**Kick-off: gantry automatic spot welding machine**

Cabinet makers weld two to six stiffeners to each sheet-steel panel with hand guns. The spots wander and mark the show face. We will build a gantry automatic spot welding machine for them, twelve a year.

**Work**
- Steel sheet, 0.8 to 2 mm thick; 50 kg at most on the machine.
- Two panels at one loading, side by side. Each is up to 800 mm wide and 1,000 mm deep, the width of stock sheet. One operator loads and unloads from the front, stiff panels included.
- The show face stays unmarked.
- Spots within a field of at least 1,600 x 900 mm.

**Welding**
- Electrode force adjustable from 1.5 to 4 kN.
- 8 kA for 0.16 s every 4 s, with peaks up to 10 kA.
- Customers stock electrodes with the ISO 1089 taper, size 16.

**Motion**
- 300 mm/s across, 200 mm/s front to rear, 150 mm/s vertically.
- Emergency stop to IEC 60204-1, category 1; horizontal motion ends within 20 mm.
- The electrode must not fall when power or air fails.

**Place**
- Floor space 3,300 mm wide and 2,900 mm deep, not counting what swings out for use or service. Height 2,400 mm at most.
- Work surface 850 to 1,050 mm above the floor.
- Mass 3,600 kg at most.
- Indoors, with weld spatter and metal dust.

**Supplies on site**
- Three-phase 400 V, 100 A.
- Air at 6 bar.
- Chilled water, 4 L/min at 3 bar.

Processes and suppliers are open. Please come back with a layout, the sizing behind it, and a plain verdict on every figure above.

**Design reasoning**

**What the weld asks of the machine**

The electrode presses with 4 kN anywhere in the field, so table and gantry must both be stiff. The current heats like 8 kA x √(0.16/4) = 1.6 kA rms.

**1. A flat copper plate is the lower electrode.** A C-shaped gun with a 1 m throat would carry 4 kN x 1 m = 4 kN·m in each arm, and its small lower tip would mark the show face. A plate spreads the pressure. It is 2000 x 1000 x 25 mm CuCr1Zr, screwed from below so that its face stays plain.

**2. The table moves and the gantry stands.** A travelling gantry would need a synchronised drive at each leg, and would drag the whole welding circuit along. A moving table needs one central screw and comes forward for loading. The price is depth: 1,130 mm of travel plus 1,012 mm over the guide blocks gives a base 2,300 mm deep.

**3. Four rails carry the table.** The largest span is 600 mm. A 450 mm wide strip of copper and aluminium carrier, without ribs, has EI of about 1.16 x 10¹¹ N·mm², so 4 kN bends it 4000 x 600³/(48 EI) = 0.16 mm. Two rails 1,770 mm apart would allow about 4 mm. Risers of 86 mm put the carrier 5 mm above the Y motor and the copper at 950 mm.

**4. The beam is a closed box.** The electrode hangs 270 mm ahead of the beam's middle, so 4 kN twists it with 1.08 kN·m. The box is 330 x 150 mm, with a 12 mm face and a 6 mm folded channel. Its torsion constant is about 65 x 10⁶ mm⁴, and it turns 0.13 mrad at mid-span. An open 12 mm channel of the same outline has 0.35 x 10⁶ mm⁴; if its ends may warp, the tip would swing about 13 mm.

**Three axes, three different limits**

**5. Across (X): screw whirl.** A 32 mm screw with 2,118 mm of thread may turn at about 15.1 x 10⁷ x 27.2/2118² = 915 rpm. A lead of 10 mm would need 1,800 rpm for 300 mm/s; a lead of 32 mm needs 563.
- Stopping from 300 mm/s in 10 mm takes 4.5 m/s², or 0.54 kN for about 121 kg. The 4.8 N·m servo gives 4.8 x 2π/0.032 x 0.9 = 0.85 kN, and 2.5 kN at its peak, which also covers the rotating parts.
- A belt puts the motor behind the beam.
- The weld force pulls or pushes each guide block with 4 kN x 180/280/2 = 1.3 kN. The electrode stands 43 mm right of the carriage's middle, so the two right-hand blocks also take 4 kN x (1/4 + 43/228) = 1.8 kN each across the rail. They are rated 38.7 kN.

**6. Front to rear (Y): moving mass.** The table is estimated at 709 kg, plus 50 kg of work. Stopping in 10 mm takes 2 m/s², or 1.5 kN. A 9.5 N·m servo on a lead of 10 mm gives 5.4 kN, and 16.1 kN at its peak. The screw is rated 47.1 kN and the coupling 40 N·m, against a motor peak of 28.6. One of the fixed support's two 7205 bearings takes the thrust; its static rating is about 10 kN, less than the full 16.1. The drive's torque is therefore limited to 9.5 N·m, or 5.4 kN. The stop needs about 6.2 N·m: 1.5 kN x 0.010/(2π x 0.9) = 2.7 for the table, and 0.0028 kg·m² x 1,257 rad/s² = 3.5 for the rotating parts. Two 8 mm dowels pass the thrust to the carrier.

**7. Vertical (Z): force by air.** A 100 mm bore gives 7,854 mm² x 0.5 MPa = 3.9 kN, and the ram's weight adds 0.18 kN. An 80 mm bore gives only 3.0 kN at the full 6 bar. Cylinder, ram and electrode share one axis, so the weld force does not tilt the ram. The raised tip stands 175 mm above the copper; the stroke is 200 mm, which leaves 25 mm for wear. Without power a spring-return valve lifts the ram; without air a pilot check in the cylinder's lower port holds it. Guarding is missed: nothing yet keeps a hand from under the raised tip, and the model has neither curtain nor fences. Before release, a light curtain that stops all three axes must guard the front, and fences the other sides, with the isolator and the operator box in reach from outside. The curtain's distance has to be worked out from the stopping times, the fences' from an arm's reach, and both will take floor space.

**Bringing 10 kA to a moving point**

**8. The transformer rides on the carriage.** Busbar, flexible shunt and electrode are then close together. With the transformer in the base, the live side would also need long flexing conductors. The rectified output avoids the inductive loss of so large a loop.

**9. Only dry straps flex in the return.** Each strap has 800 mm² and carries 2 A/mm². Between them lies a fixed water-cooled cable of 240 mm²; its 2.4 m have about 0.18 mΩ and drop 1.8 V of the transformer's 9 V at 10 kA. Phenolic sheets and bushes insulate the circuit from the frame; the clamped work still touches both.

**10. Lines are kept apart.** Dividers in the X chain separate strap, primary cable, hoses and signal cable. Water and air stay outside the base, whose deck is welded shut over the electrical equipment. Fan and vents have filters, and cable ways have glands or grommets.

**Getting stiff panels in and out**

**11. Tooling opens for loading.** A fixed centre bar divides the table into two bays. The four front locators turn aside and the four rear gauge fingers flip up. The carriage parks with its electrode 401 mm right of the table's middle, between two raised fingers. Fixed locators, toggle clamps and pushers do the rest.

**12. The frame is square tube, 80 x 80 x 6 mm, on nine levelling feet.** The deck is 20 mm thick where it carries rails and columns, and 8 mm in two fields between the rails. This saves 2 x 0.4 x 2.18 x 0.012 x 7850 = 164 kg.

**Making twelve a year**

No piece justifies tooling at this volume.
- Base, columns, beam: sawn tube and laser-cut plate, welded and stress-relieved; then the seats are milled.
- Doors, covers, guards: laser-cut and folded sheet.
- Carrier: routed from aluminium tooling plate.
- Head walls, ram, locators: sawn or milled.
- Copper parts: sawn, milled or bent bar; the large plate routed; holder and electrode turned.
- Insulation: routed, sawn or turned phenolic laminate.
- Bought: guides, ball screws, servos, cylinder, transformer, inverter, chains, clamps, controls, operator box and arm.

**Assembly and service**

1. Level the base; fit Y rails, screw, motor, risers and carrier.
2. Once the table runs freely, ream carrier and nut bracket together and dowel them.
3. Lay insulation and copper; drive the copper's screws from inside the base, through holes that are then plugged. Fit the Y chain with its strap.
4. Erect columns and beam, grind the shims, set X square to Y, then ream the dowel holes.
5. Fit the X axis, carriage, head and welding circuit.
6. Fit the X chain, lines, tooling, controls, panels and doors.

For service, the equipment panel is reached through the two right-hand front doors, and the inverter through the two left-hand ones. The electrode is knocked out of its taper with the water shut off. Before work on the cylinder, the ram is propped on a block, and the hand vent at the lower port lets the trapped air out.

**Check against the memo**

- **Panels: met for size.** Each bay is at least 929 mm wide and 1,003 mm deep. The centre bar keeps out a stiff panel wider than one bay. Loading by one operator is to be tested.
- **Sheet 0.8 to 2 mm: met for handling;** the welds are to be tested. Pusher shoes run 0.2 mm above the copper. Plungers and clamp spindles are set for 2 mm and must be reset for thinner work.
- **Payload 50 kg: met.** Table, work and weld force make 759 kg x 9.81 + 4 kN = 11.4 kN, on twelve guide blocks rated 49.5 kN each; the drive is worked above.
- **Unmarked face: to be tested.**
- **Field: met,** 1,780 x 1,000 mm, except under the centre bar, locators, clamps and fingers. The outer 153 mm of copper at the left and 67 mm at the right are out of reach. Two 800 mm panels against the outer stops therefore can't be welded in their outer 157 and 71 mm. Does the buyer need spots there? Then those stops must move inward.
- **Force: met at 1.5 kN,** with about 1.7 bar; **4 kN is to be tested.** At the regulator's lock of 5 bar, cylinder and ram give 4.1 kN less friction. If that falls short, the lock must be set higher; 6 bar gives 4.9 kN.
- **Current: to be tested** at 10 kA. The straps should warm by about 25 K.
- **Electrode taper: met,** ISO 1089 size 16.
- **Speeds: met for X and Y** by motor speed, 563 and 1,200 of 2,000 rpm; 150 mm/s on Z is set by throttles and to be tested.
- **Emergency stop: to be tested.** The motors have the force to stop within 10 mm. Torque goes off after 0.3 s.
- **Electrode must not fall: met** when the power supply fails, and at first when the air fails, though only by the pilot check. There is no mechanical lock, and seals leak: how long the ram stays up is to be measured, and a rod lock added if it sinks. With the check at the valve, a burst tube between valve and cylinder would let the ram down; in the cylinder's lower port it holds the air even then.
- **Floor space: open** until the curtain and fences are placed. The machine alone takes about 2,963 x 2,580 mm, with the operator box folded in and the mains cable included; this leaves them 337 mm of width and 320 mm of depth.
- **Height: met,** about 2,138 mm.
- **Work surface: met,** 950 mm.
- **Mass: met on estimate,** 2,900 to 3,200 kg without curtain and fences, for which at least 400 kg remain.
- **Electrical supply: open.** An 8 kA pulse draws 72 kVA/(√3 x 400 V) = 104 A for 0.16 s, but only 21 A rms. A 10 kA peak draws 90 kVA, or 130 A. Does the site's supply allow such short pulses above its 100 A? If not, it needs a larger supply or an inverter that stores energy.
- **Air: met,** 4 kN needs about 5 of the 6 bar.
- **Water: to be tested.** The series circuit should lose about 2 of the 3 bar.
- **Dust and spatter: to be tested.** Screws and rails have only wipers, no bellows; these must follow if dirt gets past.

Two more points stay open. An 800 mm panel against the right-hand stops lies beyond the bar's clamp, so one front clamp and the spring plungers hold it. If it shifts in trials, the right-hand edge needs a clamp of its own. The hose loop beside the holder descends with the ram; its clearance over clamps and tall stiffeners is to be tested, and the loop led higher if it catches.

design.py (build123d, millimetres) builds the pieces and their assembly, and ends with product, the parts list, where each made piece names the folder of its shop programs. Its other words: bodies: what moves as one, the first standing still; joins: how the copies of a body hold; joints: a tree, each at 0 in the pose drawn; stops: copies that meet at the end of a range; loops: pins that close a linkage; couples: gears, screws, belts and cables; cables: drawn only; order: each copy with the way it comes from, and how far; show: about six seconds of the product at work; slings: cloth or cord fast to two bodies; carries: the load of its use; yearly: how many are made in a year; spec: the ratings, loads, sizes and flows of such a product; drives: what moves each axis; tools: tool points with their payload; unit: two parts of one bought reducer or screw; tolerances: datums, sizes and fits that matter, by piece. Part 1 of 7:

FILE: design.py
"""Gantry spot welder: a copper table moves in Y under a fixed gantry, whose carriage (X) carries an air-driven ram (Z)."""
import math
from functools import cache
from itertools import pairwise

from build123d import *


UP, DOWN, LEFT, RIGHT, FRONT, REAR = (0, 0, 1), (0, 0, -1), (-1, 0, 0), (1, 0, 0), (0, -1, 0), (0, 1, 0)
CUT = Mode.SUBTRACT


def both(half, middle=0):
    return middle - half, middle + half


def grid(xs, ys, zs):
    """All points of these coordinates; each is one number or several."""
    xs, ys, zs = (v if isinstance(v, (tuple, list)) else (v,) for v in (xs, ys, zs))
    return [(x, y, z) for x in xs for y in ys for z in zs]


def row(count, pitch, middle=0):
    return [middle + (k - (count - 1) / 2) * pitch for k in range(count)]


def shifted(points, x=0, y=0, z=0):
    return [(p[0] + x, p[1] + y, p[2] + z) for p in points]


# ---- Metric screws: ISO 261 pitch, ISO 273 clearance hole, ISO 4762 head and key, counterbore
PITCH = {3: 0.5, 4: 0.7, 5: 0.8, 6: 1, 8: 1.25, 10: 1.5, 12: 1.75, 16: 2, 20: 2.5}
CLEAR = {3: 3.4, 4: 4.5, 5: 5.5, 6: 6.6, 8: 9, 10: 11, 16: 17.5}
HEAD_D = {3: 5.5, 4: 7, 5: 8.5, 6: 10, 8: 13, 10: 16, 16: 24}
BUTTON_D = {4: 7.6, 5: 9.5, 6: 10.5, 8: 14}  # ISO 7380
KEY_AF = {3: 2.5, 4: 3, 5: 4, 6: 5, 8: 6, 10: 8, 16: 14}
SINK_D = {4: 8, 5: 10, 6: 11, 8: 15, 10: 18}
STOP_NUT = {4: (7, 3.2, 5), 5: (8, 4.7, 6.2), 6: (10, 5.2, 7), 8: (13, 6.8, 9.2)}  # ISO 10511: across flats, hexagon's height, whole height
WASHER = {5: (5.3, 10, 1), 6: (6.4, 12, 1.6), 8: (8.4, 16, 1.6), 16: (17, 30, 3)}  # ISO 7089
WIDE_WASHER = (8.4, 24, 2)  # ISO 7093
DOWEL_D, DOWEL_L, NUT_DOWEL_D, NUT_DOWEL_L, PIN_D, PIN_L, PIN_DEEP = 12, 40, 8, 24, 6, 20, 12
DOWEL_GRIP = {6: 0.012, 8: 0.015, 12: 0.018}  # ISO 2338, m6
GROMMET_D, GLAND_PITCH, LEAD_IN = 20, 1.5, 1
EDGE_BREAK = 0.3  # at 45 degrees, on the long cut edges that a hand or a cable meets

# ---- Base frame
BASE_W = 2800
BASE_D = 2300  # covers the table's travel
TUBE, TUBE_R = 80, 9
TUBE_WALL = 6
FRAME_Z = (120, 740)
DECK_T = 20
DECK_Z = FRAME_Z[1] + DECK_T
SIDE_X = BASE_W / 2
POST_X = row(3, SIDE_X - TUBE / 2)
POST_Y = row(3, (BASE_D - TUBE) / 2, BASE_D / 2)
POST_L, FRAME_MID = FRAME_Z[1] - FRAME_Z[0], sum(FRAME_Z) / 2
LEVEL_Z = (FRAME_Z[0] + TUBE / 2, FRAME_Z[1] - TUBE / 2)
OPENING_H, SILL_Z = POST_L - 2 * TUBE, FRAME_Z[0] + TUBE
CROSS_L, SIDE_L = POST_X[2] - TUBE, POST_Y[1] - POST_Y[0] - TUBE
BAY_X, BAY_Y = both(POST_X[2] / 2), both((POST_Y[1] - POST_Y[0]) / 2, BASE_D / 2)
CROSS_HOLES, SIDE_HOLES = (-560, -35, 35, 560), (-400, -150, 150, 400)  # M6 for panels, equipment and earth leads; they vent the tubes too
FOOT_PLATE_T, CORNER_PLATE, MIDDLE_PLATE = 20, 175, 150
FOOT_D, FOOT_H, FOOT_STEM, FOOT_SOLE_T = 122, 165, 20, 4
FLOOR_T, FLOOR_GAP = 2, 2

# ---- Doors, panels, shelf
DOOR_W, DOOR_H, DOOR_T, DOOR_RIM = 635, 454, 2, 20
DOOR_X = [bay + side * (DOOR_W / 2 + 2) for bay in BAY_X for side in (-1, 1)]
HINGE, HINGE_T, HINGE_HOLE_X, HINGE_HOLE_Z = 60, 6, 18, 17
HINGE_OFF, HINGE_Z = DOOR_W / 2 + 2, both(172)
HINGE_HOLE_ROWS = [z + dz for z in HINGE_Z for dz in both(HINGE_HOLE_Z)]
LATCH = (26 - DOOR_W / 2, 0, -40)
LATCH_W, LATCH_H, LATCH_SLOT, LATCH_PIVOT = 36, 140, (22, 100), 35
LATCH_HOLES = grid(0, 0, both(61))
CAM_Y, CAM_T, CAM_SQUARE = DOOR_RIM + 1, 3, 7
NAMEPLATE, NAMEPLATE_W, NAMEPLATE_H, NAMEPLATE_T = (150, 0, 122), 297, 195, 1
NAMEPLATE_HOLES = grid(both(NAMEPLATE_W / 2 - 8), -NAMEPLATE_T, both(NAMEPLATE_H / 2 - 8))
CATCH_H, CATCH_HOLES = 12, grid(CROSS_HOLES[1:3], TUBE / 2, 12)
DOOR_STOP_L, DOOR_STOP_W, DOOR_STOP_T, DOOR_STOP_HOLES = 1200, 30, 10, grid(CROSS_HOLES, TUBE / 2, 0)  # behind the doors' top rims
HOOK, HOOK_W, HOOK_SLOT = (-20, 38, 5), 8, (9, 15)  # pivot of the hook that holds each left door by a slot in its rim
PANEL_T, PANEL_H = 2, 580
SIDE_PANEL_HOLES = grid(both(SIDE_HOLES[3]), PANEL_T, both((LEVEL_Z[1] - LEVEL_Z[0]) / 2))
REAR_PANEL_HOLES = grid(CROSS_HOLES[:2] + CROSS_HOLES[3:], PANEL_T, both((LEVEL_Z[1] - LEVEL_Z[0]) / 2))
SHELF, SHELF_W, SHELF_D, SHELF_H, SHELF_T = (-1176, 0, 660), 288, 97, 77, 2
SHELF_HOLES, SHELF_CABLE = grid(both(130), -SHELF_T, 50), (5, 0, 42)
STATION_W, STATION_H, STATION_X, STATION_Y, STATION_LID = 76, 84, (-63, 73), -54, 24
STATION_HOLES, STATION_GLAND_Z = [(-26, -26, 0), (26, 26, 0)], 42

# ---- Deck and covers
DECK_SEAM, SEAT_DEPTH, SEAT_SPARE, SEAT_R = 350, 3, 4, 6
DECK_NOTCH, NOTCH_R, INFILL_T = ((DECK_SEAM, 750), (60, BASE_D - 60)), 30, 8  # between the rails the deck is thinner
ENTRY, ENTRY_W, ENTRY_L, ENTRY_T, ENTRY_HOLES = (1270, 1838, DECK_Z), 50, 128, 8, grid(both(37), both(50), 0)  # way for the gantry's cables
RISING = {"feedback": (1781, 8), "motor": (1792, 10), "controls": (1804, 12), "primary": (1852, 14), "head": (1892, 8)}  # their y and diameter
HOSE_D = 12  # water hose 12 x 8
RISING_HOSES = {"water": (1867, HOSE_D), "air": (1881, 10)}  # they stay outside the base
Y_MOTOR_WAYS, MOTOR_GLAND, SENSOR_GLAND, ACCESS_D = [(175, 2160, DECK_Z), (210, 2190, DECK_Z)], 20, 16, 20
COVER_T, COVER_LIP = 1.5, 20
INNER_COVER_X, INNER_COVER_W = 552, 460
INNER_COVER_HOLES = grid(both(216), (25, 1320, BASE_D - 25), 0)
OUTER_COVER_X, OUTER_COVER_L = 1020, 860
OUTER_COVER_HOLES = grid((1040, 1378), (25, OUTER_COVER_L / 2, OUTER_COVER_L - 25), DECK_Z)

# ---- Profile rails, ISO 12090: rail width, height, waist; block height, gap, width, length, steel length, hole pitch, thread depth
GUIDE = {30: (28, 26, 20.5, 45, 6, 60, 98, 70, 40, 10), 35: (34, 29, 25, 55, 7.5, 70, 112, 80, 50, 12)}
RAIL_PITCH, RAIL_SINK = 80, 12

# ---- Ball screws of 32 diameter with BK25 and BF25 supports and 130 flange servos
SCREW_D, JOURNAL_D, JOURNAL_L, END_D, END_L = 32, 25, 65, 20, 35
Y_BALL_NUT = dict(d=50, long=90, flange=80, thick=12, flats=62, circle=65, angles=(0, 45, 135, 180, 225, 315), bracket=76)
X_BALL_NUT = dict(d=58, long=71, flange=92, thick=15, flats=68, circle=74, angles=(30, 150, 210, 330), bracket=50)
NUT_BRACKET_W, NUT_BRACKET_HOLES, NUT_BRACKET_EDGE = 110, both(44), 11
SWITCH_PAST, FLAG_W, FLAG_T = 3, 40, 2  # the limit switches trip this far past each end of a range
SUPPORT_W, SUPPORT_H, SUPPORT_SHOULDER, SUPPORT_AXIS, SUPPORT_SINK, FIXED_L, FLOATING_L = 106, 80, 70, 48, 14, 42, 30
BEARING_D, BEARING_W = 52, 15
FIXED_HOLES, FLOATING_HOLES = grid(both(42.5), -SUPPORT_AXIS, (10, 32)), grid(both(42.5), -SUPPORT_AXIS, 0)
MOTOR_W, MOTOR_PILOT, MOTOR_SHAFT, MOTOR_SHAFT_L, MOTOR_FLANGE_T = 130, 110, 22, 55, 12
MOTOR_HOLES = grid(both(51.3), both(51.3), 0)  # 145 circle
X_MOTOR_L, Y_MOTOR_L = 160, 175

# ---- Y axis and table
Y_RANGE, Y_LEAD = (-60, 1070), 10  # the copper's whole depth passes under the electrode
BUFFER_PAST, STOP_PAST = 6, 20  # past each end of the range the table meets a buffer, well before the rails' stops
Y_RAIL_X, SEAT_Z = (-885, -285, 285, 885), DECK_Z - SEAT_DEPTH  # rails, screw, motor and columns stand in seats that are milled to one level
TABLE_Y = 680
Y_BLOCK_Y = row(3, 450, TABLE_Y)
STOP_L, STOP_H = 24, 30
Y_RAIL_ENDS = (STOP_L, Y_BLOCK_Y[2] + GUIDE[35][6] / 2 + Y_RANGE[1] + STOP_PAST)
Y_RAIL_HOLES = row(28, RAIL_PITCH, sum(Y_RAIL_ENDS) / 2)
STOP_Y = (Y_RAIL_ENDS[0] - STOP_L / 2, Y_RAIL_ENDS[1] + STOP_L / 2)
PAD_T = 23  # faced at assembly until the screw lies at the nut's height
Y_SCREW_Z, Y_SHOULDER, Y_THREAD = SEAT_Z + PAD_T + SUPPORT_AXIS, 1960, 1295
Y_NUT_Y, Y_MOTOR_Y, Y_BRACKET_T, Y_BRACKET_EAR = 776, 2120, 25, 30
Y_BRACKET, Y_BRACKET_W = (0, Y_MOTOR_Y - Y_BRACKET_T / 2, SEAT_Z), 248
COUPLING_GUARD, COUPLING_GUARD_L, COUPLING_GUARD_H = (0, 2049, DECK_Z), 88, 100
COUPLING_GUARD_HOLES = grid(both(SUPPORT_W / 2 + 14), both(30), 0)
Y_BRACKET_HOLES = grid((-108, -84, 84, 108), 0, Y_BRACKET_EAR)
RISER_Z = SEAT_Z + GUIDE[35][3]
RISER_W, RISER_L, RISER_H = 90, 110, 86
RISER_HOLES, FLAG_HOLES = grid(both(25), both(25), RISER_H), grid(RISER_W / 2, both(12), 25)
RISER_SINK, RISER_TAPS = 16, grid(0, both(42), RISER_H)
CARRIER_W, CARRIER_D, CARRIER_T = 2140, 1160, 25
CARRIER_Z = (RISER_Z + RISER_H, RISER_Z + RISER_H + CARRIER_T)
TABLE = (0, TABLE_Y, CARRIER_Z[1])
COPPER_W, COPPER_D, COPPER_T, LINER_T, LINER_HOLE = 2000, 1000, 25, 2, 10
COPPER_Z = (CARRIER_Z[1] + LINER_T, CARRIER_Z[1] + LINER_T + COPPER_T)
COPPER_HOLES = grid((-700, -450, 450, 700), row(3, 370, TABLE_Y), COPPER_Z[0])
LIFT_M, LIFT_Y = 12, both(300, TABLE_Y)  # threads for hoist rings in the copper's ends
RIB_T, RIB_H, RIB_L, RIB_X, RIB_HOLES = 20, 40, 1000, (-790, -390, 390, 790), row(3, 440)
TIE_H, TIE_L, TIE_X, TIE_Y, TIE_HOLES = 25, RIB_X[1] - RIB_X[0] - RIB_T, both((RIB_X[2] + RIB_X[3]) / 2), both(470, TABLE_Y), both(140)
Y_NUT_HOLES = grid(NUT_BRACKET_HOLES, (Y_NUT_Y + NUT_BRACKET_EDGE, Y_NUT_Y + Y_BALL_NUT["bracket"] - NUT_BRACKET_EDGE), CARRIER_Z[1])
Y_NUT_DOWELS = grid(NUT_BRACKET_HOLES, Y_NUT_Y + Y_BALL_NUT["bracket"] / 2, CARRIER_Z[0])  # they pass the thrust to the carrier
STRIKER, BUFFER_POST_W, BUFFER_POST_L, BUFFER_POST_H, BUFFER_POST_HOLES = (-185, 1090, CARRIER_Z[0]), 80, 60, 102, grid(0, both(22), 0)
SENSOR, SENSOR_L, SENSOR_HOLES, SENSOR_PAST = 18, 36, grid(0, both(11), 18), FLAG_W / 2 + SWITCH_PAST
Y_SENSORS = grid(Y_RAIL_X[3] + 72, [Y_BLOCK_Y[0] + y for y in (Y_RANGE[0] - SENSOR_PAST, 0, Y_RANGE[1] + SENSOR_PAST)], DECK_Z)
SENSOR_WAYS = shifted(Y_SENSORS, x=46, y=72)

# ---- Tooling round the copper: places along each edge
EDGE_TURN = {"front": 0, "right": 90, "rear": 180, "left": -90}
LOCATORS = {"right": (215, 620), "rear": (-922, -622, -314, 419, 857, 985), "left": (205, 560, 980)}
SWING_LOCATORS = {"front": (-770, -100, 328, 588)}  # they turn aside and the fingers flip up, so that a stiff panel goes in and comes out
EDGE_STOPS = {"left": (440, 690)}
TOGGLES = {"front": (-570, 456), "left": (330,)}
PUSHERS = {"front": (-903, -269)}
BAR_X = -15
BAR_PADS = {"front": (BAR_X,), "rear": (BAR_X,)}
FINGERS = {"rear": (-835, -225, 175, 736)}
WORK_T, WORK_FACE = 2, LINER_T + COPPER_T  # two sheets of 1; the copper's face above the carrier
LOCATOR_W, LOCATOR_H, LOCATOR_ARM, LOCATOR_FOOT, LOCATOR_HOLE, PLUNGER_Y = 25, 62, 17, 15, (0, -39, 0), 16
LOCATOR_PIN, LOCATOR_SWING = (0, -13, 0), 90  # a pin keeps each fixed block square
SWING_PIN = shifted([LOCATOR_HOLE], *[(LOCATOR_W + PIN_D) / 2] * 2)[0]  # one pin ends the swing both ways
SHOULDER_D, SHOULDER_L, SHOULDER_THREAD = 10, 16, (2.8, 13)  # ISO 7379 shoulder screw
DISC_D, DISC_T, DISC_FREE = 20, 0.8, 1.35  # DIN 2093 B; it is pressed to 1 between foot and head, and gives about 650 N
PLUNGER_GAP = 1.7  # each plunger is screwed to 0.3 under the work's thickness, so that the edge slides in under its pin
PAD_Y, PAD_D, HIGH_PAD, LOW_PAD, LONG_PAD, SHORT_PAD = -33, 50, 30, 15, 120, 97  # a sheet of 2 passes under what stands on a high pad
BAR_W, BAR_T, BAR_HOLES, BAR_CLAMP_Y, FINGER_L = 42, 12, grid(both(12), PAD_Y, HIGH_PAD), 575, 300
FINGER_W, FINGER_PIVOT, FINGER_TAIL, FINGER_LIFT = 16, (0, -43, HIGH_PAD + BAR_T / 2), 15, 100  # past upright, the tail meets the pad
FORK_W, FORK_H, FORK_PLAY, FORK_WALL = 50, 18, 0.2, 8.5
END_STOP_H = 38
TOGGLE_HOLES, PUSHER_HOLES, PUSHER_AXIS, PUSHER_STROKE = grid(both(19), both(14), 0), grid(both(15), both(10), 0), 18, 12
TOGGLE_A, TOGGLE_B, TOGGLE_C, TOGGLE_D = (12, 22), (-6, 22), (-22, 22), (-15.8, 39.4)  # pins of the open clamp: arm, handle, link's foot, link's head
TOGGLE_WEB = 60  # where the handle's slot ends; this web stops on the link, 5 degrees past dead centre
SPINDLE_AT, SPINDLE_BACK, SPINDLE_PAD, SPINDLE_PRESS = 58, 16, 12, 0.5
SPINDLE_REACH = HIGH_PAD + TOGGLE_A[1] - WORK_FACE - WORK_T + SPINDLE_PRESS  # from the shut arm down into the work; on the centre bar it is BAR_T more
SHOE_W, SHOE_T, SHOE_H, SHOE_GAP, SHOE_FACE = 30, 8, 13, 0.2, 34  # a pusher's shoe runs just clear of the copper

# ---- Return conductor in the table's chain
Y_CHAIN = (1140, 720, DECK_Z + 25)
Y_LINK = dict(pitch=48, high=45, wide=120, upper=5, lower=12, dividers=())
BAND_W, BAND_T, BAND_ROPES, LUG_Y, LUG_W, LUG_T = 100, 14, 7, 1095, 70, 12  # 800 mm2 of copper in fine ropes; 1.6 kA warms it by about 25 K
LUG_HOLES = grid(both(14, 972), both(18, LUG_Y), COPPER_Z[0])
BAND_HOLES, BAND_END = grid(both(16), both(16), 0), (-40, 30)
TERMINAL, TERMINAL_W, TERMINAL_L, TERMINAL_T, TERMINAL_TOP = (Y_CHAIN[0], 1460, DECK_Z), 110, 140, 12, 20
TERMINAL_BAND, TERMINAL_HOLES, TERMINAL_CABLE = (0, -38, TERMINAL_TOP), grid(both(43), (5, 55), TERMINAL_TOP), (0, 40, TERMINAL_TOP)
CHAIN_FOOT, CHAIN_HOLE, CHAIN_PIN, CHEEK_T, CHEEK_PLAY, LOOP_LINKS, LINK_TURN = 75, 52, 22, 4, 0.3, 5, 36
CHAIN_SEAT, CHAIN_SINK, CHAIN_SINK_D = 6, 1.5, 14  # the end brackets' screws are sunk below the floor on which the bare strap lies
Y_CHAIN_TOP, Y_CHAIN_END = (Y_CHAIN[1] + Y_LINK[run] * Y_LINK["pitch"] + CHAIN_HOLE for run in ("upper", "lower"))
Y_CHAIN_HOLES_X = both(Y_LINK["wide"] / 2 - 20, Y_CHAIN[0])
OUTRIGGER_HOLES, OUTRIGGER_T = grid((1022, 1050), Y_CHAIN_TOP, CARRIER_Z[0]), 12

# ---- Columns and beam
COLUMN = (1340, 1515, SEAT_Z)
COLUMN_D, COLUMN_TOP, COLUMN_FOOT_T, COLUMN_CAP_T, COLUMN_PAD_T, FLANGE_T, FLANGE_H = 380, 1705, 21, 10, 22, 18, 400  # feet, pads and flanges are faced after welding
SHIM_T, SHIM_W = 5, 100  # four shims, ground at erection, take up the beam's length and set it square to the table
COLUMN_POST_Y = both((COLUMN_D - TUBE) / 2, COLUMN[1])
COLUMN_POST_Z = (SEAT_Z + COLUMN_FOOT_T, COLUMN_TOP - COLUMN_CAP_T)
COLUMN_TIE_Z = (COLUMN_POST_Z[0] + TUBE / 2, 1260, COLUMN_POST_Z[1] - TUBE / 2)
COLUMN_FOOT_X, COLUMN_FOOT_L = (-120, 55), 500
COLUMN_FOOT_HOLES, COLUMN_DOWELS = grid((-90, 25), both(222), COLUMN_FOOT_T), grid(-90, both(80), COLUMN_FOOT_T)
POST_HOLE_Z, GUSSET_W, GUSSET_H, GUSSET_T = (973, 1270), 72, 212, 12
LADDER_Z, LADDER_L, LADDER_T = (953, 1330), 200, 2
LADDER_SLOTS, LADDER_SLOT_W = grid(TUBE / 2, row(6, 28, 118), row(3, 150, sum(LADDER_Z) / 2)), 4  # for cable ties
SADDLE_Z, SADDLE_W, SADDLE_H, SADDLE_T, SADDLE_HOLES = 1108, 70, 78, 2, both(16)
JUNCTION, JUNCTION_SIZE = (COLUMN[0] + TUBE / 2, COLUMN[1], 1506), (152, 360, 240)
JUNCTION_HOLES, JUNCTION_LID_HOLES = grid(0, both((COLUMN_D - TUBE) / 2), both(85)), grid(JUNCTION_SIZE[0], both(170), both(110))
JUNCTION_INLET, JUNCTION_OUTLETS = (70, JUNCTION_SIZE[1] / 2, -60), grid(70, (-90, 60), JUNCTION_SIZE[2] / 2)
BEAM = (0, 1440, 1505)
BEAM_H, BEAM_FACE_T = 330, 12
BEAM_D, BEAM_WALL, BEAM_BEND_R, DIAPHRAGM_X, DIAPHRAGM_T = 150, 6, 8, row(3, 640), 8
DIAPHRAGM_GAP = 1  # room to each leg of the channel, which the fillet weld bridges, and to the face that closes it
BEAM_L = 2 * (COLUMN[0] - TUBE / 2 - COLUMN_PAD_T - SHIM_T - FLANGE_T)
BEAM_REAR = BEAM[1] + BEAM_D
FLANGE_HOLES, FLANGE_DOWELS = grid(0, both(155), (-165, -60, 60, 165)), [(0, -115, -165), (0, 115, 165)]
BEAM_RIB_Z, BEAM_RIB_T, BEAM_RIB_L, BEAM_RIB_W = row(3, 113, BEAM[2]), 12, 105, 55
SPARE_HOLES = [(x, BEAM[1], BEAM[2] + z) for x, z in [(-1150, -32), (-762, -32), (-695, -32), (-30, -32), (36, -32), (1005, 56), (1040, 56), (1005, -56), (1040, -56)]]

# ---- X axis
X_RAIL_Z, X_RAIL_L = both(140, BEAM[2]), 2120
X_RAIL_HOLES = row(27, RAIL_PITCH)
RAIL_PAD_L, RAIL_PAD_T, RAIL_PAD_SHOULDER, RAIL_PAD_SPAN = 2400, 15, 3, (-20, 25)
X_RAIL_Y = BEAM[1] - RAIL_PAD_T
X_SCREW_Y, X_SHOULDER, X_THREAD = BEAM[1] - SUPPORT_AXIS, 1060, 2118
SUPPORT_SEAT = 2  # the supports' seats are milled with the rails'; a shim in each is ground until the screw lies at the nut's height
X_LEAD, X_STARTS, GROOVE_D, GROOVE_DEPTH = 32, 2, 6, 2.4
PULLEY_TEETH, BELT_PITCH, BELT_W, BELT_CENTRES, PULLEY_X = 36, 5, 25, 275, 1127  # HTD 5M
X_MOTOR = (1105, X_SCREW_Y + BELT_CENTRES, BEAM[2])
MOTOR_PLATE_T, MOTOR_PLATE_W, BELT_TAKE_UP = 10, 152, 5
BELT_WINDOW = ((1128, 1170), both(40, BEAM[2]))
GUARD, GUARD_W, GUARD_H, GUARD_D, GUARD_T, GUARD_EAR = (1142, BEAM[1], BEAM[2]), 68, 108, 98, 1.5, 22
GUARD_HOLES = grid(0, -GUARD_T, both(GUARD_H / 2 + 14))
BELT_GUARD, BELT_GUARD_W, BELT_GUARD_H, BELT_GUARD_D, BELT_GUARD_T = (1145, BEAM_REAR, BEAM[2]), 58, 40, 116, 3
BELT_GUARD_HOLES = grid(both(9), 0, BELT_GUARD_H + 14)
BUFFER_X, BUFFER_Z, BUFFER_L, BUFFER_H, BUFFER_Y, BUFFER_BRACKET = 1050, 1592, 38, 60, -84, 42
BUFFER_BRACKET_T, BUFFER_RIB_T, BUFFER_SINK = 12, 10, 22
BUFFER_HOLES, BUFFER_BRACKET_HOLES = grid(0, BUFFER_Y, both(16)), grid(30, -BUFFER_BRACKET_T, both(20))
X_HALF_TRAVEL = 890
X_SENSORS = grid((-X_HALF_TRAVEL - SENSOR_PAST, -X_HALF_TRAVEL + 110, X_HALF_TRAVEL + SENSOR_PAST), BEAM_REAR, 1635)
X_CHAIN = (-846, 1850, 1556)
X_LINK = dict(pitch=67, high=52, wide=200, upper=7, lower=9, dividers=(11, 32, 73))
LANES = {"strap": -41, "primary": 21.5, "water": 40, "drain": 53.5, "air": 66, "head": 82}  # places across the chain
X_CHAIN_TOP, X_CHAIN_END = (X_CHAIN[0] + X_LINK[run] * X_LINK["pitch"] + CHAIN_HOLE for run in ("upper", "lower"))
X_CHAIN_HOLES_Y = both(X_LINK["wide"] / 2 - 20, X_CHAIN[1])
TRAY_X, TRAY_W, TRAY_H, TRAY_T, TRAY_ARM_X, TRAY_ARM, TRAY_ARM_WALL = (-1260, 1180), X_LINK["wide"] + 16, 45, 3, row(4, 640, -100), 40, 3
TRAY = (0, X_CHAIN[1], X_CHAIN[2] - X_LINK["high"] / 2)
TRAY_ARM_L = X_CHAIN[1] + TRAY_W / 2 - BEAM_REAR
STRAP_Y = X_CHAIN[1] + LANES["strap"]
TRAY_TERMINAL = Pos(-20, STRAP_Y, TRAY[2]) * Rot(0, 0, -90)  # the water-cooled cable ends here; only the strap flexes

# ---- Carriage and head
CARRIAGE_X, CARRIAGE_W, CARRIAGE_T, CARRIAGE_Z, SPACER_T = -178, 228, 20, (1232, 1700), 25
X_RANGE = both(X_HALF_TRAVEL, -CARRIAGE_X)
X_BLOCK_X, X_BLOCK_Y = both(57, CARRIAGE_X), X_RAIL_Y - GUIDE[30][3]
PLATE_Y = X_BLOCK_Y - SPACER_T - CARRIAGE_T
CARRIAGE = (CARRIAGE_X, PLATE_Y, BEAM[2])
BLOCK_HOLES = grid(both(20), both(20), 0)
X_BLOCK_HOLES = [(x + u, PLATE_Y, z + v) for x in X_BLOCK_X for z in X_RAIL_Z for u, v, _ in BLOCK_HOLES]
X_NUT_X = -258
X_NUT_HOLES = grid((X_NUT_X + NUT_BRACKET_EDGE, X_NUT_X + X_BALL_NUT["bracket"] - NUT_BRACKET_EDGE), PLATE_Y, [BEAM[2] + z for z in NUT_BRACKET_HOLES])
RAM_W, RAM_Z, Z_STROKE = 90, (1374, 1672), 200
HEAD_X, HEAD_Y = -135, PLATE_Y - GUIDE[30][3] - RAM_W / 2
RAM = (HEAD_X, HEAD_Y, RAM_Z[0])
Z_RAIL_L, Z_RAIL_Z, Z_BLOCK_Z = 440, 1485, (1518, 1622)
Z_RAIL_HOLES = grid(HEAD_X, PLATE_Y, row(6, RAIL_PITCH, Z_RAIL_Z))
Z_STOP_H, Z_STOP_T, Z_STOP_HOLES = 33, 20, grid(both(49, HEAD_X), PLATE_Y, 1252)
WALL_T, WALL_IN, WALL_Z, FRONT_T, TOP_T = 12, 53, (1412, 1780), 10, 20
WALL_FRONT, WALL_SCREW = HEAD_Y - RAM_W / 2 - 2, 58.5
HEAD = (HEAD_X, HEAD_Y, WALL_Z[1])
WALL_REAR_Z, WALL_FRONT_Z, WALL_TOP_Y = (*row(5, 40, BEAM[2]), 1688), (1450, 1596, 1742), (1218, 1266, 1315)
HEAD_COVER_T, HEAD_COVER_HOLES = 1.5, grid(both(44, HEAD_X), WALL_FRONT - FRONT_T, (1423, 1769))
CYLINDER = (HEAD_X, HEAD_Y, WALL_Z[1] + TOP_T)
CYL_W, CYL_L, CYL_BORE, CYL_CAP, CYL_COLLAR, CYL_ROD, CYL_WH, CYL_THREAD = 112, 338, 100, 48, 55, 25, 51, 40  # ISO 15552
CYL_HOLES, CYL_PORT_D, CYL_PORTS = grid(both(44.5), both(44.5), 0), 20.96, grid(-CYL_W / 2, 0, (24, 314))  # G1/2
MOUNT_T, MOUNT_FACE, MOUNT_FRONT, MOUNT_REAR, MOUNT_HOLES = 4, CYL_W / 2 + 6, -52, 90, grid((-5, 40), 80, 0)  # bracket for the head's valves
MOUNT_WINGS = {-1: (42, 298), 1: (14, 64)}
REGULATORS, REGULATOR_HOLES, REGULATOR_OFF = grid(-MOUNT_FACE, -36, (64, 278)), grid(0, 0, both(12)), 24
VALVE, VALVE_HOLES = (-34, MOUNT_FACE, 160), grid(0, 0, both(22))
SLOTS, SLOT_W, SLOT_DEEP, CYL_FLUTES = (-26, -14, 14, 26), 3.5, 2.5, both(42)
TRANSDUCER, TRANSDUCER_SIZE = (SLOTS[3], CYL_W / 2, 192), (14, 13, 244)  # two clips hold it in the cylinder's sensor slots
TRANSDUCER_CLIPS = grid(SLOTS[2], CYL_W / 2, both(90, TRANSDUCER[2]))
FLOW_SWITCH, FLOW_SWITCH_HOLES, FLOW_SWITCH_PORTS = (MOUNT_FACE, -36, 38), grid(0, 0, both(12)), grid(20, 0, (24, -30))
JOINT_D, JOINT_H, JOINT_STUD = 50, 62, 25  # floating joint
ROOF_T, ROOF_REAR, ROOF_RIB, ROOF_RIB_X = 15, X_CHAIN[1] + X_LINK["wide"] / 2, 20, both(98, CARRIAGE_X)
ROOF_Z = CARRIAGE_Z[1] + ROOF_T
ROOF = (CARRIAGE_X, BEAM[1], ROOF_Z)
ROOF_HOLES = grid((-275, -225, -165, -100), PLATE_Y + CARRIAGE_T / 2, ROOF_Z)
ROOF_SPACER_HOLES = grid((-165, -100), X_BLOCK_Y - SPACER_T / 2, ROOF_Z)
TRANSFORMER, TRANSFORMER_SIZE = (HEAD_X, 1515, ROOF_Z), (106, 150, 300)  # ISO 22829 size
TRANSFORMER_HOLES = grid(both(38), both(88), 0)
TRANSFORMER_PORTS = grid(both(22), TRANSFORMER_SIZE[1] / 2, 70)
CHAIN_ARM_X, CHAIN_ARM_FOOT, CHAIN_ARM_HOLES = (-352, -296, -235), 10, grid(-252, X_CHAIN_HOLES_Y, ROOF_Z)
X_FLAG_HOLES = grid(both(12, CARRIAGE_X), 1630, CARRIAGE_Z[1])

# ---- Secondary circuit on the head
BUS_X, BUS_W, BUS_T, BUS_TOP, BUS_R, INSULATOR_T = -248, 80, 15, 1752, 25, 3
BUS_Y = PLATE_Y - INSULATOR_T - BUS_T
BUS = (BUS_X, BUS_Y, CARRIAGE_Z[0])
BUS_HOLES = grid(BUS_X, BUS_Y, (1425, 1582))
BUS_CLAMP_H, CLAMP_T = 88, 10
BUS_CLAMP_HOLES = grid(both(25, BUS_X), BUS_Y, (1245, 1295))
POLE_Y, POLE_W, POLE_HOLES = both(40, TRANSFORMER[1]), 66, grid(both(20), both(16), 0)
BUS_TOP_HOLES = shifted(POLE_HOLES, BUS_X, POLE_Y[0], BUS_TOP)
LINK_END, LINK_POST, LINK_POST_W = (BUS_X, STRAP_Y, BUS_TOP), (BUS_X, 1700, BUS_TOP), 40  # a bar joins the second pole to the strap
LINK_HOLES = shifted(POLE_HOLES, BUS_X, POLE_Y[1], BUS_TOP)
SHUNT_T, SHUNT_TOP, UPRIGHT_T, UPRIGHT_TOP, UPRIGHT_LAP = 12, 1586, 20, 1491, 56
SLEEVE_T, SHUNT_NECK, STRANDS = 0.8, 15, 7
BLOCK_W, BLOCK_T, ARM_T, BOSS_W, BOSS_T, SLIT = 94, 28, 20, 60, 20, 2
BLOCK_Z, BLOCK_Y = RAM_Z[0] - INSULATOR_T, (HEAD_Y - RAM_W / 2, HEAD_Y + 38)
UPRIGHT = (BUS_X, BLOCK_Y[0], BLOCK_Z)
SHUNT_LEGS = ((BUS_Y - SHUNT_T / 2, CARRIAGE_Z[0] + BUS_CLAMP_H), (BLOCK_Y[0] + UPRIGHT_T + SHUNT_T / 2, UPRIGHT_TOP))  # y and z where it leaves each clamp
UPRIGHT_HOLES, UPRIGHT_FOOT_HOLES = grid(both(18, BUS_X), BLOCK_Y[0], (1446, 1480)), grid(row(3, 26, BUS_X), BLOCK_Y[0] + UPRIGHT_T / 2, BLOCK_Z)
BLOCK_FIX_HOLES = grid(both(38, HEAD_X), both(17, HEAD_Y - 15), BLOCK_Z)
PINCH = (HEAD_X + BLOCK_W / 2, HEAD_Y + 26, BLOCK_Z - BLOCK_T / 2)
HOLDER_D, HOLDER_L, HOLDER_BORE, WATER_TUBE_D, WATER_TUBE_SEAT, PLUG_THREAD = 25, 166, 11, 6, 92, 12
PORT_Z, PORT_THREAD, PORT_D, PORT_PITCH = (82, 106), 7, 8, 1  # return and feed, above the holder's end; M8 x 1 for taper threads
TIP_D, TAPER_D, TAPER_L, TAPER_SLOPE, TIP_L, TIP_FACE = 16, 15.5, 20, 10, 80, 6  # ISO 1089, size 16: a 1:10 taper, with its gauge diameter 20 from the end
HOLDER = (HEAD_X, HEAD_Y, BLOCK_Z - HOLDER_L)
# A steel washer spreads each insulated screw's pull over its bush; M6 is tightened to 5 N m and M8 to 16 N m, with thread lock
BUSH = {6: (8, 14, 8), 8: (11, 26, 4)}  # shank, collar, shank's length; the collar is wider than its washer, and keeps it off the counterbore's wall
BUSH_COLLAR, BUSH_PLAY, BUSH_SINK, TERMINAL_HOLE = 3, 0.4, 11, 8

# ---- Operator box, arm and stack light
PENDANT, PENDANT_W, PENDANT_H, PENDANT_D, PENDANT_RIM = (1226, 600, 1620), 358, 344, 130, 50
PENDANT_LIP, PENDANT_PANEL_T, PENDANT_BEVEL = 12, 3, 14
PENDANT_PANEL_HOLES = grid(both(PENDANT_W / 2 - PENDANT_RIM + 10), PENDANT_LIP, both(100))
PENDANT_BACK_HOLES = grid(both(PENDANT_W / 2 - 16), PENDANT_D, both(100))
SCREEN_Z, SCREEN_W, SCREEN_H, SCREEN_CUT = 25, 204, 145, (180, 120)
SCREEN_HOLES = grid(both(96), PENDANT_LIP, both(66, SCREEN_Z))
BUTTON_X, BUTTON_Z, BUTTON_HOLE = row(5, 52), -91, 22.4  # IEC 60947-5-1 holes
ARM_ROOT, ARM_Z, ELBOW_D = (COLUMN[0], 1400, COLUMN_TOP), 1850, 84
ARM_END = (PENDANT[0] + 8, PENDANT[1] + PENDANT_D / 2, PENDANT[2] + PENDANT_H / 2)
ARM_ROOT_HOLES, ARM_END_HOLES = grid(both(28), both(52), 0), grid(both(22), both(22), 0)
ARM_SWING, BOX_SWING = (-20, 110), (-90, 90)
BOX_STRIP_Y, BOX_STRIP_Z = 95, -135  # terminals on the box's floor
LIGHT, LIGHT_D, LIGHT_Z, LIGHT_STEP, LIGHT_HOLES = (COLUMN[0] - 10, 1580, COLUMN_TOP), 54, 220, 65, grid(0, both(24), 0)

# ---- Equipment in the base
RACK, RACK_W, RACK_T, RACK_TOP = (650, 480, FRAME_MID), 1100, 3, SILL_Z + OPENING_H - 8  # it slides in clear of the top bearers, and slotted clips hold it there
RACK_HOLES = grid(Y_RAIL_X[2:], BAY_Y[0] + SIDE_HOLES[1], SILL_Z)
CLIP_W, CLIP_L, CLIP_H, CLIP_DROP, CLIP_SLOT = 30, 50, 48, 32, 4
RACK_CLIPS = grid(Y_RAIL_X[2:], RACK[1], SILL_Z + OPENING_H)
UNITS = {  # x and z on the panel; width, height, depth
    "Main breaker": (180, 430, 105, 165, 85), "Contactor": (345, 430, 120, 160, 135), "Supply breaker": (460, 530, 54, 85, 70), "Power supply": (545, 530, 65, 125, 115),
    "Safety relay": (620, 530, 45, 100, 115), "PLC": (750, 530, 180, 90, 85), "X drive": (950, 535, 85, 180, 180), "Y drive": (1060, 535, 85, 180, 180),
    "Terminal strip": (800, 280, 360, 50, 45), "Drive breakers": (1130, 290, 108, 85, 70)}
RIVET_NUT_D, RIVET_NUT_HEAD, RIVET_NUT_THREAD = 7, 0.6, (6.4, 11.9)
UNIT_EAR, RACK_WINDOWS = 9, [((140, 220), (555, 625)), ((510, 790), (355, 415)), ((870, 1150), (355, 415))]
BOARD, BOARD_W, BOARD_H, BOARD_T, STANDOFF_L = (490, RACK[1], 260), 100, 70, 1.6, 10
BOARD_HOLES = grid(both(BOARD_W / 2 - 5), both(BOARD_H / 2 - 5), 0)
BOARD_TERMINALS = ((42, 15), (42, -11))  # for the PLC; for supply and coils
INVERTER, INVERTER_SIZE = (sum(Y_RAIL_X[:2]) / 2, BAY_Y[0] + sum(SIDE_HOLES[:2]) / 2, SILL_Z), (520, 320, 380)
INVERTER_HOLES = grid(both((Y_RAIL_X[1] - Y_RAIL_X[0]) / 2), both((SIDE_HOLES[1] - SIDE_HOLES[0]) / 2), 0)
EARTH_POINT, STUD_L, STUD_FLANGE = (Y_RAIL_X[3], BAY_Y[0] + SIDE_HOLES[0], SILL_Z), 12, 1
EARTH_LUG, BOND_LUG = dict(wide=12, thick=2, long=24, tube=7.5, bore=5.5, barrel=11), dict(wide=10, thick=1.7, long=18, tube=5.5, bore=3.8, barrel=8)  # 16 and 6 mm2
SERVICE = (BAY_X[1], BASE_D, FRAME_MID)
FAN, FAN_W, FAN_T, FAN_HOLES = (-420, 0, 80), 120, 25, grid(both(52.5), 0, both(52.5))
FILTER_W, FILTER_T, VENT_Z = 150, 18, row(8, 12)
MAINS, MAINS_D, AIR_UNIT, WATER_UNIT, FLUID_HOLES = (-200, 0, -130), 40, (200, 0, -60), (380, 0, -60), grid(both(40), 0, 45)
FLUID_PORTS, FLUID_LEAD, AIR_TUBE = grid(both(38), 32, 58), (0, 0, 15), 10
ISOLATOR, ISOLATOR_W, ISOLATOR_D, ISOLATOR_PLATE, ISOLATOR_HOLES, ISOLATOR_TURN = (MAINS[0], 0, 175), 86, 120, 112, grid(both(48), 0, both(48)), 90


# ================================================================ Features

def about(datum):
    """Lets a piece's features be given in the machine's coordinates, while the piece keeps its origin at datum."""
    return Locations(-Vector(datum))


def frame(point, z_way, x_way=None):
    return Location(Plane(origin=point, z_dir=z_way, x_dir=x_way))


def spots(points, way):
    return [frame(p, way) for p in points]


def slab(xs, ys, zs, mode=Mode.ADD):
    with Locations((sum(xs) / 2, sum(ys) / 2, sum(zs) / 2)):
        Box(*(abs(b - a) for a, b in (xs, ys, zs)), mode=mode)


def boss(points, way, d, high, mode=Mode.ADD):
    with Locations(*spots(points, way)):
        Cylinder(d / 2, high, align=(Align.CENTER, Align.CENTER, Align.MIN), mode=mode)


def drill(points, face, d, depth):
    """Holes that enter at points, in a face that looks toward face."""
    boss(points, -Vector(face), d, depth, CUT)


def tap(points, face, m, depth):
    """Blind tapped holes: depth of thread, with the core hole two pitches deeper."""
    drill(points, face, m, depth)
    drill(points, face, round(m - PITCH[m] + 0.01, 1), depth + 2 * PITCH[m])


def counterbore(points, face, m, through, deep=None):
    drill(points, face, CLEAR[m], through)
    drill(points, face, SINK_D[m], deep or m + 1)


def countersink(points, face, m, through):
    with Locations(*spots(points, face)):
        Cone(m / 2, 1.12 * m, 0.62 * m, align=(Align.CENTER, Align.CENTER, Align.MAX), mode=CUT)
    drill(points, face, CLEAR[m], through)


def ease(points, face, d):
    """Lead-in chamfers at the mouths of bores."""
    with Locations(*spots(points, face)):
        Cone(d / 2 - LEAD_IN, d / 2 + LEAD_IN, 2 * LEAD_IN, align=(Align.CENTER, Align.CENTER, Align.MAX), mode=CUT)


def spigot(way, d, high):
    """A round pilot from the origin, with a lead-in at its end."""
    with Locations(frame((0, 0, 0), way)):
        spun((0, 0), (d / 2, 0), (d / 2, high - LEAD_IN), (d / 2 - LEAD_IN, high), (0, high))


def pull(sketch, axis, span, mode=Mode.ADD):
    """Extrudes a sketch along "X" (drawn in y, z), "Y" (in x, z) or "Z" (in x, y) over span."""
    plane = {"X": Plane.YZ.offset(min(span)), "Y": Plane.XZ.offset(-max(span)), "Z": Plane.XY.offset(min(span))}[axis]
    add([Solid.extrude(plane * face, plane.z_dir * abs(span[1] - span[0])) for face in sketch.faces()], mode=mode)


def outline(*corners):
    """A sketch through corners (u, v); a third number rounds that corner."""
    with BuildSketch() as sketch:
        Polygon(*[c[:2] for c in corners], align=None)
        for u, v, r in (c for c in corners if len(c) == 3):
            fillet(sketch.vertices().sort_by_distance((u, v, 0))[0], r)
    return sketch.sketch


def rounded(us, vs, r):
    return outline((us[0], vs[0], r), (us[1], vs[0], r), (us[1], vs[1], r), (us[0], vs[1], r))


def clipped(us, vs, c):
    (u0, u1), (v0, v1) = us, vs
    return outline((u0 + c, v0), (u1 - c, v0), (u1, v0 + c), (u1, v1 - c), (u1 - c, v1), (u0 + c, v1), (u0, v1 - c), (u0, v0 + c))


def seat(us, vs):
    """A sketch of the milled seat for a foot of these spans."""
    return rounded(*[(low - SEAT_SPARE, high + SEAT_SPARE) for low, high in (us, vs)], SEAT_R)


def bars(width, *points):
    """A sketch of round-ended bars from point to point."""
    with BuildSketch() as sketch:
        for a, b in pairwise(map(Vector, points)):
            SlotCenterPoint((a + b) / 2, b, width)
    return sketch.sketch


def folded(t, r, *path):
    """The section of a sheet of thickness t whose middle follows path, bent with inner radius r."""
    path = [Vector(p) for p in path]
    normals = [(b - a).normalized().cross(Vector(UP)) for a, b in pairwise(path)]
    sides = []
    for side in (1, -1):
        bends = [(*tuple(p + (m + n) * (side * t / 2 / (1 + m.dot(n))))[:2], r + t * (side * m.cross(n).Z > 0)) for p, (m, n) in zip(path[1:], pairwise(normals))]
        sides.append([tuple(path[0] + normals[0] * (side * t / 2))[:2], *bends, tuple(path[-1] + normals[-1] * (side * t / 2))[:2]])
    return outline(*sides[0], *sides[1][::-1])


def spun(*corners, mode=Mode.ADD):
    """Revolves the profile (radius, z) about z."""
    add(Solid.revolve(Plane.XZ * outline(*corners).face(), 360, Axis.Z), mode=mode)


def hexagon(across, span, mode=Mode.ADD):
    with BuildSketch() as sketch:
        RegularPolygon(across / 2, 6, major_radius=False)
    pull(sketch.sketch, "Z", span, mode)


def tube(axis, span, size=TUBE, wall=TUBE_WALL, r=TUBE_R):
    pull(rounded(both(size / 2), both(size / 2), r), axis, span)
    pull(rounded(both(size / 2 - wall), both(size / 2 - wall), r - wall), axis, span, CUT)


def seen(place, points):
    """Points of a piece as they lie once it is put at place."""
    return [tuple(round(v, 3) for v in (place * Pos(p)).position) for p in points]


def along_edges(stations):
    """Places on the carrier at the copper's edge, with y pointing in over the copper."""
    at = {"front": lambda s: (s, TABLE_Y - COPPER_D / 2), "rear": lambda s: (s, TABLE_Y + COPPER_D / 2), "left": lambda s: (-COPPER_W / 2, s),
          "right": lambda s: (COPPER_W / 2, s)}
    return [Pos(*at[edge](s), CARRIER_Z[1]) * Rot(0, 0, EDGE_TURN[edge]) for edge, row_ in stations.items() for s in row_]


def nut_holes(nut, z=0):
    return [(nut["circle"] / 2 * math.cos(a), nut["circle"] / 2 * math.sin(a), z) for a in map(math.radians, nut["angles"])]


def pad_holes(length, z=0):
    return grid(both(length / 2 - 9), PAD_Y, z)


# Screw units run along their own z, from the thread toward the drive end; their feet lie toward -y.
Y_FIXED, Y_FLOATING = (frame((0, y, Y_SCREW_Z), REAR, LEFT) for y in (Y_SHOULDER, Y_SHOULDER - Y_THREAD - BEARING_W / 2))
X_FIXED, X_FLOATING = (frame((x, X_SCREW_Y, BEAM[2]), RIGHT, UP) for x in (X_SHOULDER, X_SHOULDER - X_THREAD - BEARING_W / 2))
BUFFER_PLACES = [Pos(side * (BUFFER_X + BUFFER_L), BEAM[1], BUFFER_Z) * Rot(0, turn, 0) for side, turn in ((1, 0), (-1, 180))]
# A buffer post's buffer lies toward its own -x. Two stand on the deck; the third hangs under the carrier and strikes them.
BUFFER_POSTS = [Pos(STRIKER[0], STRIKER[1] + end + side * (BUFFER_POST_L + BUFFER_L + BUFFER_PAST), DECK_Z) * Rot(0, 0, 90 * side) for end, side in zip(Y_RANGE, (-1, 1))]
STRIKER_PLACE = frame(STRIKER, DOWN, REAR)
BELT_GUARDS = [Pos(BELT_GUARD) * Rot(0, turn, 0) for turn in (0, 180)]
COLUMN_PLACES = [Pos(side * COLUMN[0], *COLUMN[1:]) * Rot(0, 0, turn) for side, turn in ((1, 0), (-1, 180))]
SUPPORT_SPANS = ((0, FIXED_L), both(FLOATING_L / 2))
CHAIN_RISE = 1 / math.tan(math.radians(LINK_TURN / 2))  # pitches from run to run
CHAIN_ARM_T = 21

# ================================================================ Base

def post(hinge_sides):
    with BuildPart() as part:
        tube("Z", both(POST_L / 2))
        drill(grid([side * (TUBE / 2 + 1 - HINGE_HOLE_X) for side in hinge_sides], -TUBE / 2, HINGE_HOLE_ROWS), FRONT, 5, TUBE_WALL)
    return part.part


@cache
def make_post():
    return post((1,))


@cache
def make_middle_post():
    return post((-1, 1))


@cache
def make_cross_rail():
    with BuildPart() as part:
        tube("X", both(CROSS_L / 2))
        drill(grid(CROSS_HOLES, 0, TUBE / 2), UP, 6, TUBE_WALL)
    return part.part


@cache
def make_shelf_rail():
    with BuildPart() as part:
        tube("X", both(CROSS_L / 2))
        drill(grid(CROSS_HOLES, 0, -TUBE / 2), DOWN, 6, TUBE_WALL)
        with about((BAY_X[0], POST_Y[0], LEVEL_Z[1])), Locations(SHELF):
            drill(shifted(SHELF_HOLES, y=SHELF_T), FRONT, 5, TUBE_WALL)
            drill([SHELF_CABLE], FRONT, GROMMET_D, TUBE)
    return part.part


@cache
def make_side_rail():
    with BuildPart() as part:
        tube("Y", both(SIDE_L / 2))
        drill(grid(0, SIDE_HOLES, TUBE / 2), UP, 6, TUBE_WALL)
    return part.part


def foot_plate(xs, ys):
    with BuildPart() as part:
        slab(xs, ys, (-FOOT_PLATE_T, 0))
        drill([(0, 0, 0)], UP, FOOT_STEM, FOOT_PLATE_T)
    return part.part


@cache
def make_corner_foot_plate():
    return foot_plate(*[(-TUBE / 2, CORNER_PLATE - TUBE / 2)] * 2)


@cache
def make_middle_foot_plate():
    return foot_plate(both(MIDDLE_PLATE / 2), (-TUBE / 2, MIDDLE_PLATE - TUBE / 2))


@cache
def make_floor_sheet():  # closes one bay from below
    w, d, corner, deep = POST_X[2] - FLOOR_GAP, POST_Y[1] - POST_Y[0] - FLOOR_GAP, CORNER_PLATE - TUBE / 2 + FLOOR_GAP, MIDDLE_PLATE - TUBE / 2 + FLOOR_GAP
    wide, ts = MIDDLE_PLATE / 2 + FLOOR_GAP, both(FLOOR_T / 2)
    with BuildPart() as part:
        slab((0, w), (0, d), ts)
        for x, y, u, v in ((0, 0, corner, corner), (w, 0, wide, deep), (0, d, deep, wide), (w, d, wide, deep)):  # room for the foot plates
            slab(both(u, x), both(v, y), ts, CUT)
    return part.part


def rail_seat(x):
    """A shallow seat for a size 35 rail, whose left wall is the datum shoulder."""
    slab((x - GUIDE[35][0] / 2, x + GUIDE[35][0] / 2 + SEAT_SPARE), (0, BASE_D), (SEAT_Z, DECK_Z), CUT)
    drill(grid(x, [*Y_RAIL_HOLES, *STOP_Y], SEAT_Z), UP, 8, DECK_T)


def cover_holes(side):
    inner = shifted(INNER_COVER_HOLES, side * INNER_COVER_X, 0, DECK_Z)
    return inner + [(side * x, y, z) for x, y, z in OUTER_COVER_HOLES]


@cache
def make_centre_deck():
    with BuildPart() as part, about((0, 0, DECK_Z)):
        slab(both(DECK_SEAM), (0, BASE_D), (FRAME_Z[1], DECK_Z))
        for x in Y_RAIL_X[1:3]:
            rail_seat(x)
        drill([p for side in (-1, 1) for p in cover_holes(side) if abs(p[0]) < DECK_SEAM], UP, 4, DECK_T)
        for place, span in zip((Y_FIXED, Y_FLOATING), SUPPORT_SPANS):
            pull(seat(both(SUPPORT_W / 2), [place.position.Y + y for y in span]), "Z", (SEAT_Z, DECK_Z), CUT)
        pull(seat(both(Y_BRACKET_W / 2), both(Y_BRACKET_T / 2, Y_BRACKET[1])), "Z", (SEAT_Z, DECK_Z), CUT)
        drill(shifted(seen(Y_FIXED, FIXED_HOLES) + seen(Y_FLOATING, FLOATING_HOLES), z=-PAD_T), UP, 10, DECK_T)
        drill(shifted(Y_BRACKET_HOLES, *Y_BRACKET[:2], SEAT_Z - Y_BRACKET_EAR), UP, 10, DECK_T)
        drill(shifted(COUPLING_GUARD_HOLES, *COUPLING_GUARD), UP, 5, DECK_T)
        drill([p for place in BUFFER_POSTS for p in seen(place, BUFFER_POST_HOLES)], UP, 16, DECK_T)
        drill(Y_MOTOR_WAYS, UP, MOTOR_GLAND, DECK_T)
    return part.part


def side_deck(side):
    sided = lambda xs: sorted(side * x for x in xs)
    through, column = (FRAME_Z[1], DECK_Z), COLUMN_PLACES[side < 0]
    with BuildPart() as part, about((side * Y_RAIL_X[3], 0, DECK_Z)):
        slab(sided((DECK_SEAM, SIDE_X)), (0, BASE_D), through)
        pull(rounded(sided((0, DECK_NOTCH[0][1])), DECK_NOTCH[1], NOTCH_R), "Z", through, CUT)
        rail_seat(side * Y_RAIL_X[3])
        pull(seat(sided((COLUMN[0] + COLUMN_FOOT_X[0], SIDE_X + SEAT_R)), both(COLUMN_FOOT_L / 2, COLUMN[1])), "Z", (SEAT_Z, DECK_Z), CUT)
        drill([p for p in cover_holes(side) if abs(p[0]) > DECK_SEAM], UP, 4, DECK_T)
        drill(shifted(seen(column, COLUMN_FOOT_HOLES), z=-COLUMN_FOOT_T), UP, 16, DECK_T)
        drill(shifted(seen(column, COLUMN_DOWELS), z=-COLUMN_FOOT_T), UP, DOWEL_D, DECK_T)
        if side > 0:
            tap([(x + u, y + v, z) for x, y, z in Y_SENSORS for u, v, _ in SENSOR_HOLES], UP, 4, 10)
            drill(SENSOR_WAYS, UP, SENSOR_GLAND, DECK_T)
            pull(rounded(both(ENTRY_W / 2, ENTRY[0]), both(ENTRY_L / 2, ENTRY[1]), 8), "Z", through, CUT)
            tap(shifted(ENTRY_HOLES, *ENTRY), UP, 5, 11)
            tap(grid(Y_CHAIN_HOLES_X, Y_CHAIN_END, DECK_Z) + shifted(TERMINAL_HOLES, *TERMINAL[:2], DECK_Z - TERMINAL_TOP), UP, 6, 13)
    return part.part


@cache
def make_left_deck():
    return side_deck(-1)


@cache
def make_right_deck():
    return side_deck(1)


@cache
def make_deck_infill():  # seal welded all round in the deck's notch, and dressed flush; a driver reaches the copper's screws through its plugged holes
    (inner, outer), (front, rear) = DECK_NOTCH
    with BuildPart() as part, about((0, BASE_D / 2, DECK_Z - INFILL_T / 2)):
        pull(outline((inner, front), (outer, front, NOTCH_R), (outer, rear, NOTCH_R), (inner, rear)), "Z", (DECK_Z - INFILL_T, DECK_Z))
        drill([(x, y, DECK_Z) for x, y, _ in COPPER_HOLES if x > 0], UP, ACCESS_D, INFILL_T)
    return part.part


def cover_lip(edge, way):
    """The section of a cover's lip that hangs over the deck's edge."""
    t = COVER_T
    return folded(t, t, (edge - way * t, t / 2), (edge + way * 1.5 * t, t / 2), (edge + way * 1.5 * t, -COVER_LIP))


@cache
def make_inner_cover():
    with BuildPart() as part:
        slab(both(INNER_COVER_W / 2), (0, BASE_D), (0, COVER_T))
        pull(cover_lip(0, -1), "X", both(INNER_COVER_W / 2))
        drill(INNER_COVER_HOLES, DOWN, CLEAR[4], COVER_T)
    return part.part


@cache
def make_right_cover():
    with BuildPart() as part, about((SIDE_X, 0, 0)):
        xs, ys = (OUTER_COVER_X, SIDE_X - COVER_T), (COVER_T, OUTER_COVER_L)
        slab(xs, ys, (0, COVER_T))
        pull(cover_lip(0, -1), "X", xs)
        pull(cover_lip(SIDE_X, 1), "Y", ys)
        drill(shifted(OUTER_COVER_HOLES, z=-DECK_Z), DOWN, CLEAR[4], COVER_T)
    return part.part


@cache
def make_left_cover():
    with BuildPart() as part:
        add(mirror(make_right_cover(), Plane.YZ, mode=Mode.PRIVATE))
    return part.part


def door(hinge_side):
    t, w, h = DOOR_T, DOOR_W / 2 - 2 * DOOR_T, DOOR_H / 2 - 2 * DOOR_T
    rim = lambda edge, way: folded(t, t, (way * (edge - t), t / 2), (way * (edge + 1.5 * t), t / 2), (way * (edge + 1.5 * t), DOOR_RIM))
    with BuildPart() as part:
        slab(both(w - t), (0, t), both(h - t))
        for way in (-1, 1):  # the corners are notched one thickness past the bends
            pull(rim(w, way), "Z", both(h - t))
            pull(folded(t, t, (t / 2, way * (h - t)), (t / 2, way * (h + 1.5 * t)), (DOOR_RIM, way * (h + 1.5 * t))), "X", both(w - t))
        drill(grid(hinge_side * (HINGE_OFF - HINGE_HOLE_X), 0, HINGE_HOLE_ROWS), FRONT, CLEAR[5], t)
        if hinge_side < 0:  # slot for the catch's hook
            slab(both(HOOK_W / 2 + 2, HINGE_OFF + HOOK[0]), HOOK_SLOT, (-DOOR_H / 2, -h), CUT)
    return part.part


@cache
def make_plain_door():
    return door(-1)


@cache
def make_nameplate_door():
    with BuildPart() as part:
        add(door(-1))
        drill(shifted(NAMEPLATE_HOLES, NAMEPLATE[0], NAMEPLATE_T, NAMEPLATE[2]), FRONT, CLEAR[4], DOOR_T)
    return part.part


@cache
def make_latch_door():
    with BuildPart() as part:
        add(door(1))
        with Locations(LATCH):
            pull(rounded(both(LATCH_SLOT[0] / 2), both(LATCH_SLOT[1] / 2), 1), "Y", (0, DOOR_T), CUT)
            drill(LATCH_HOLES, FRONT, CLEAR[4], DOOR_T)
    return part.part


@cache
def make_latch_cam():
    with BuildPart() as part:
        pull(bars(20, (0, 0), (-38, 0)), "Y", (0, CAM_T))
        slab(both(CAM_SQUARE / 2 + 0.1), (0, CAM_T), both(CAM_SQUARE / 2 + 0.1), CUT)
    return part.part


@cache
def make_door_stop():
    with BuildPart() as part:
        slab(both(DOOR_STOP_L / 2), (DOOR_RIM, DOOR_RIM + DOOR_STOP_W), (-DOOR_STOP_T, 0))
        drill(DOOR_STOP_HOLES, UP, CLEAR[6], DOOR_STOP_T)
    return part.part


@cache
def make_nameplate():
    with BuildPart() as part:
        pull(rounded(both(NAMEPLATE_W / 2), both(NAMEPLATE_H / 2), 2), "Y", (-NAMEPLATE_T, 0))
        drill(NAMEPLATE_HOLES, FRONT, CLEAR[4], NAMEPLATE_T)
    return part.part


def panel(width, holes):
    with BuildPart() as part:
        pull(rounded(both(width / 2), both(PANEL_H / 2), 5), "Y", (0, PANEL_T))
        drill(holes, REAR, CLEAR[6], PANEL_T)
    return part.part


@cache
def make_side_panel():
    return panel(SIDE_L + 60, SIDE_PANEL_HOLES)
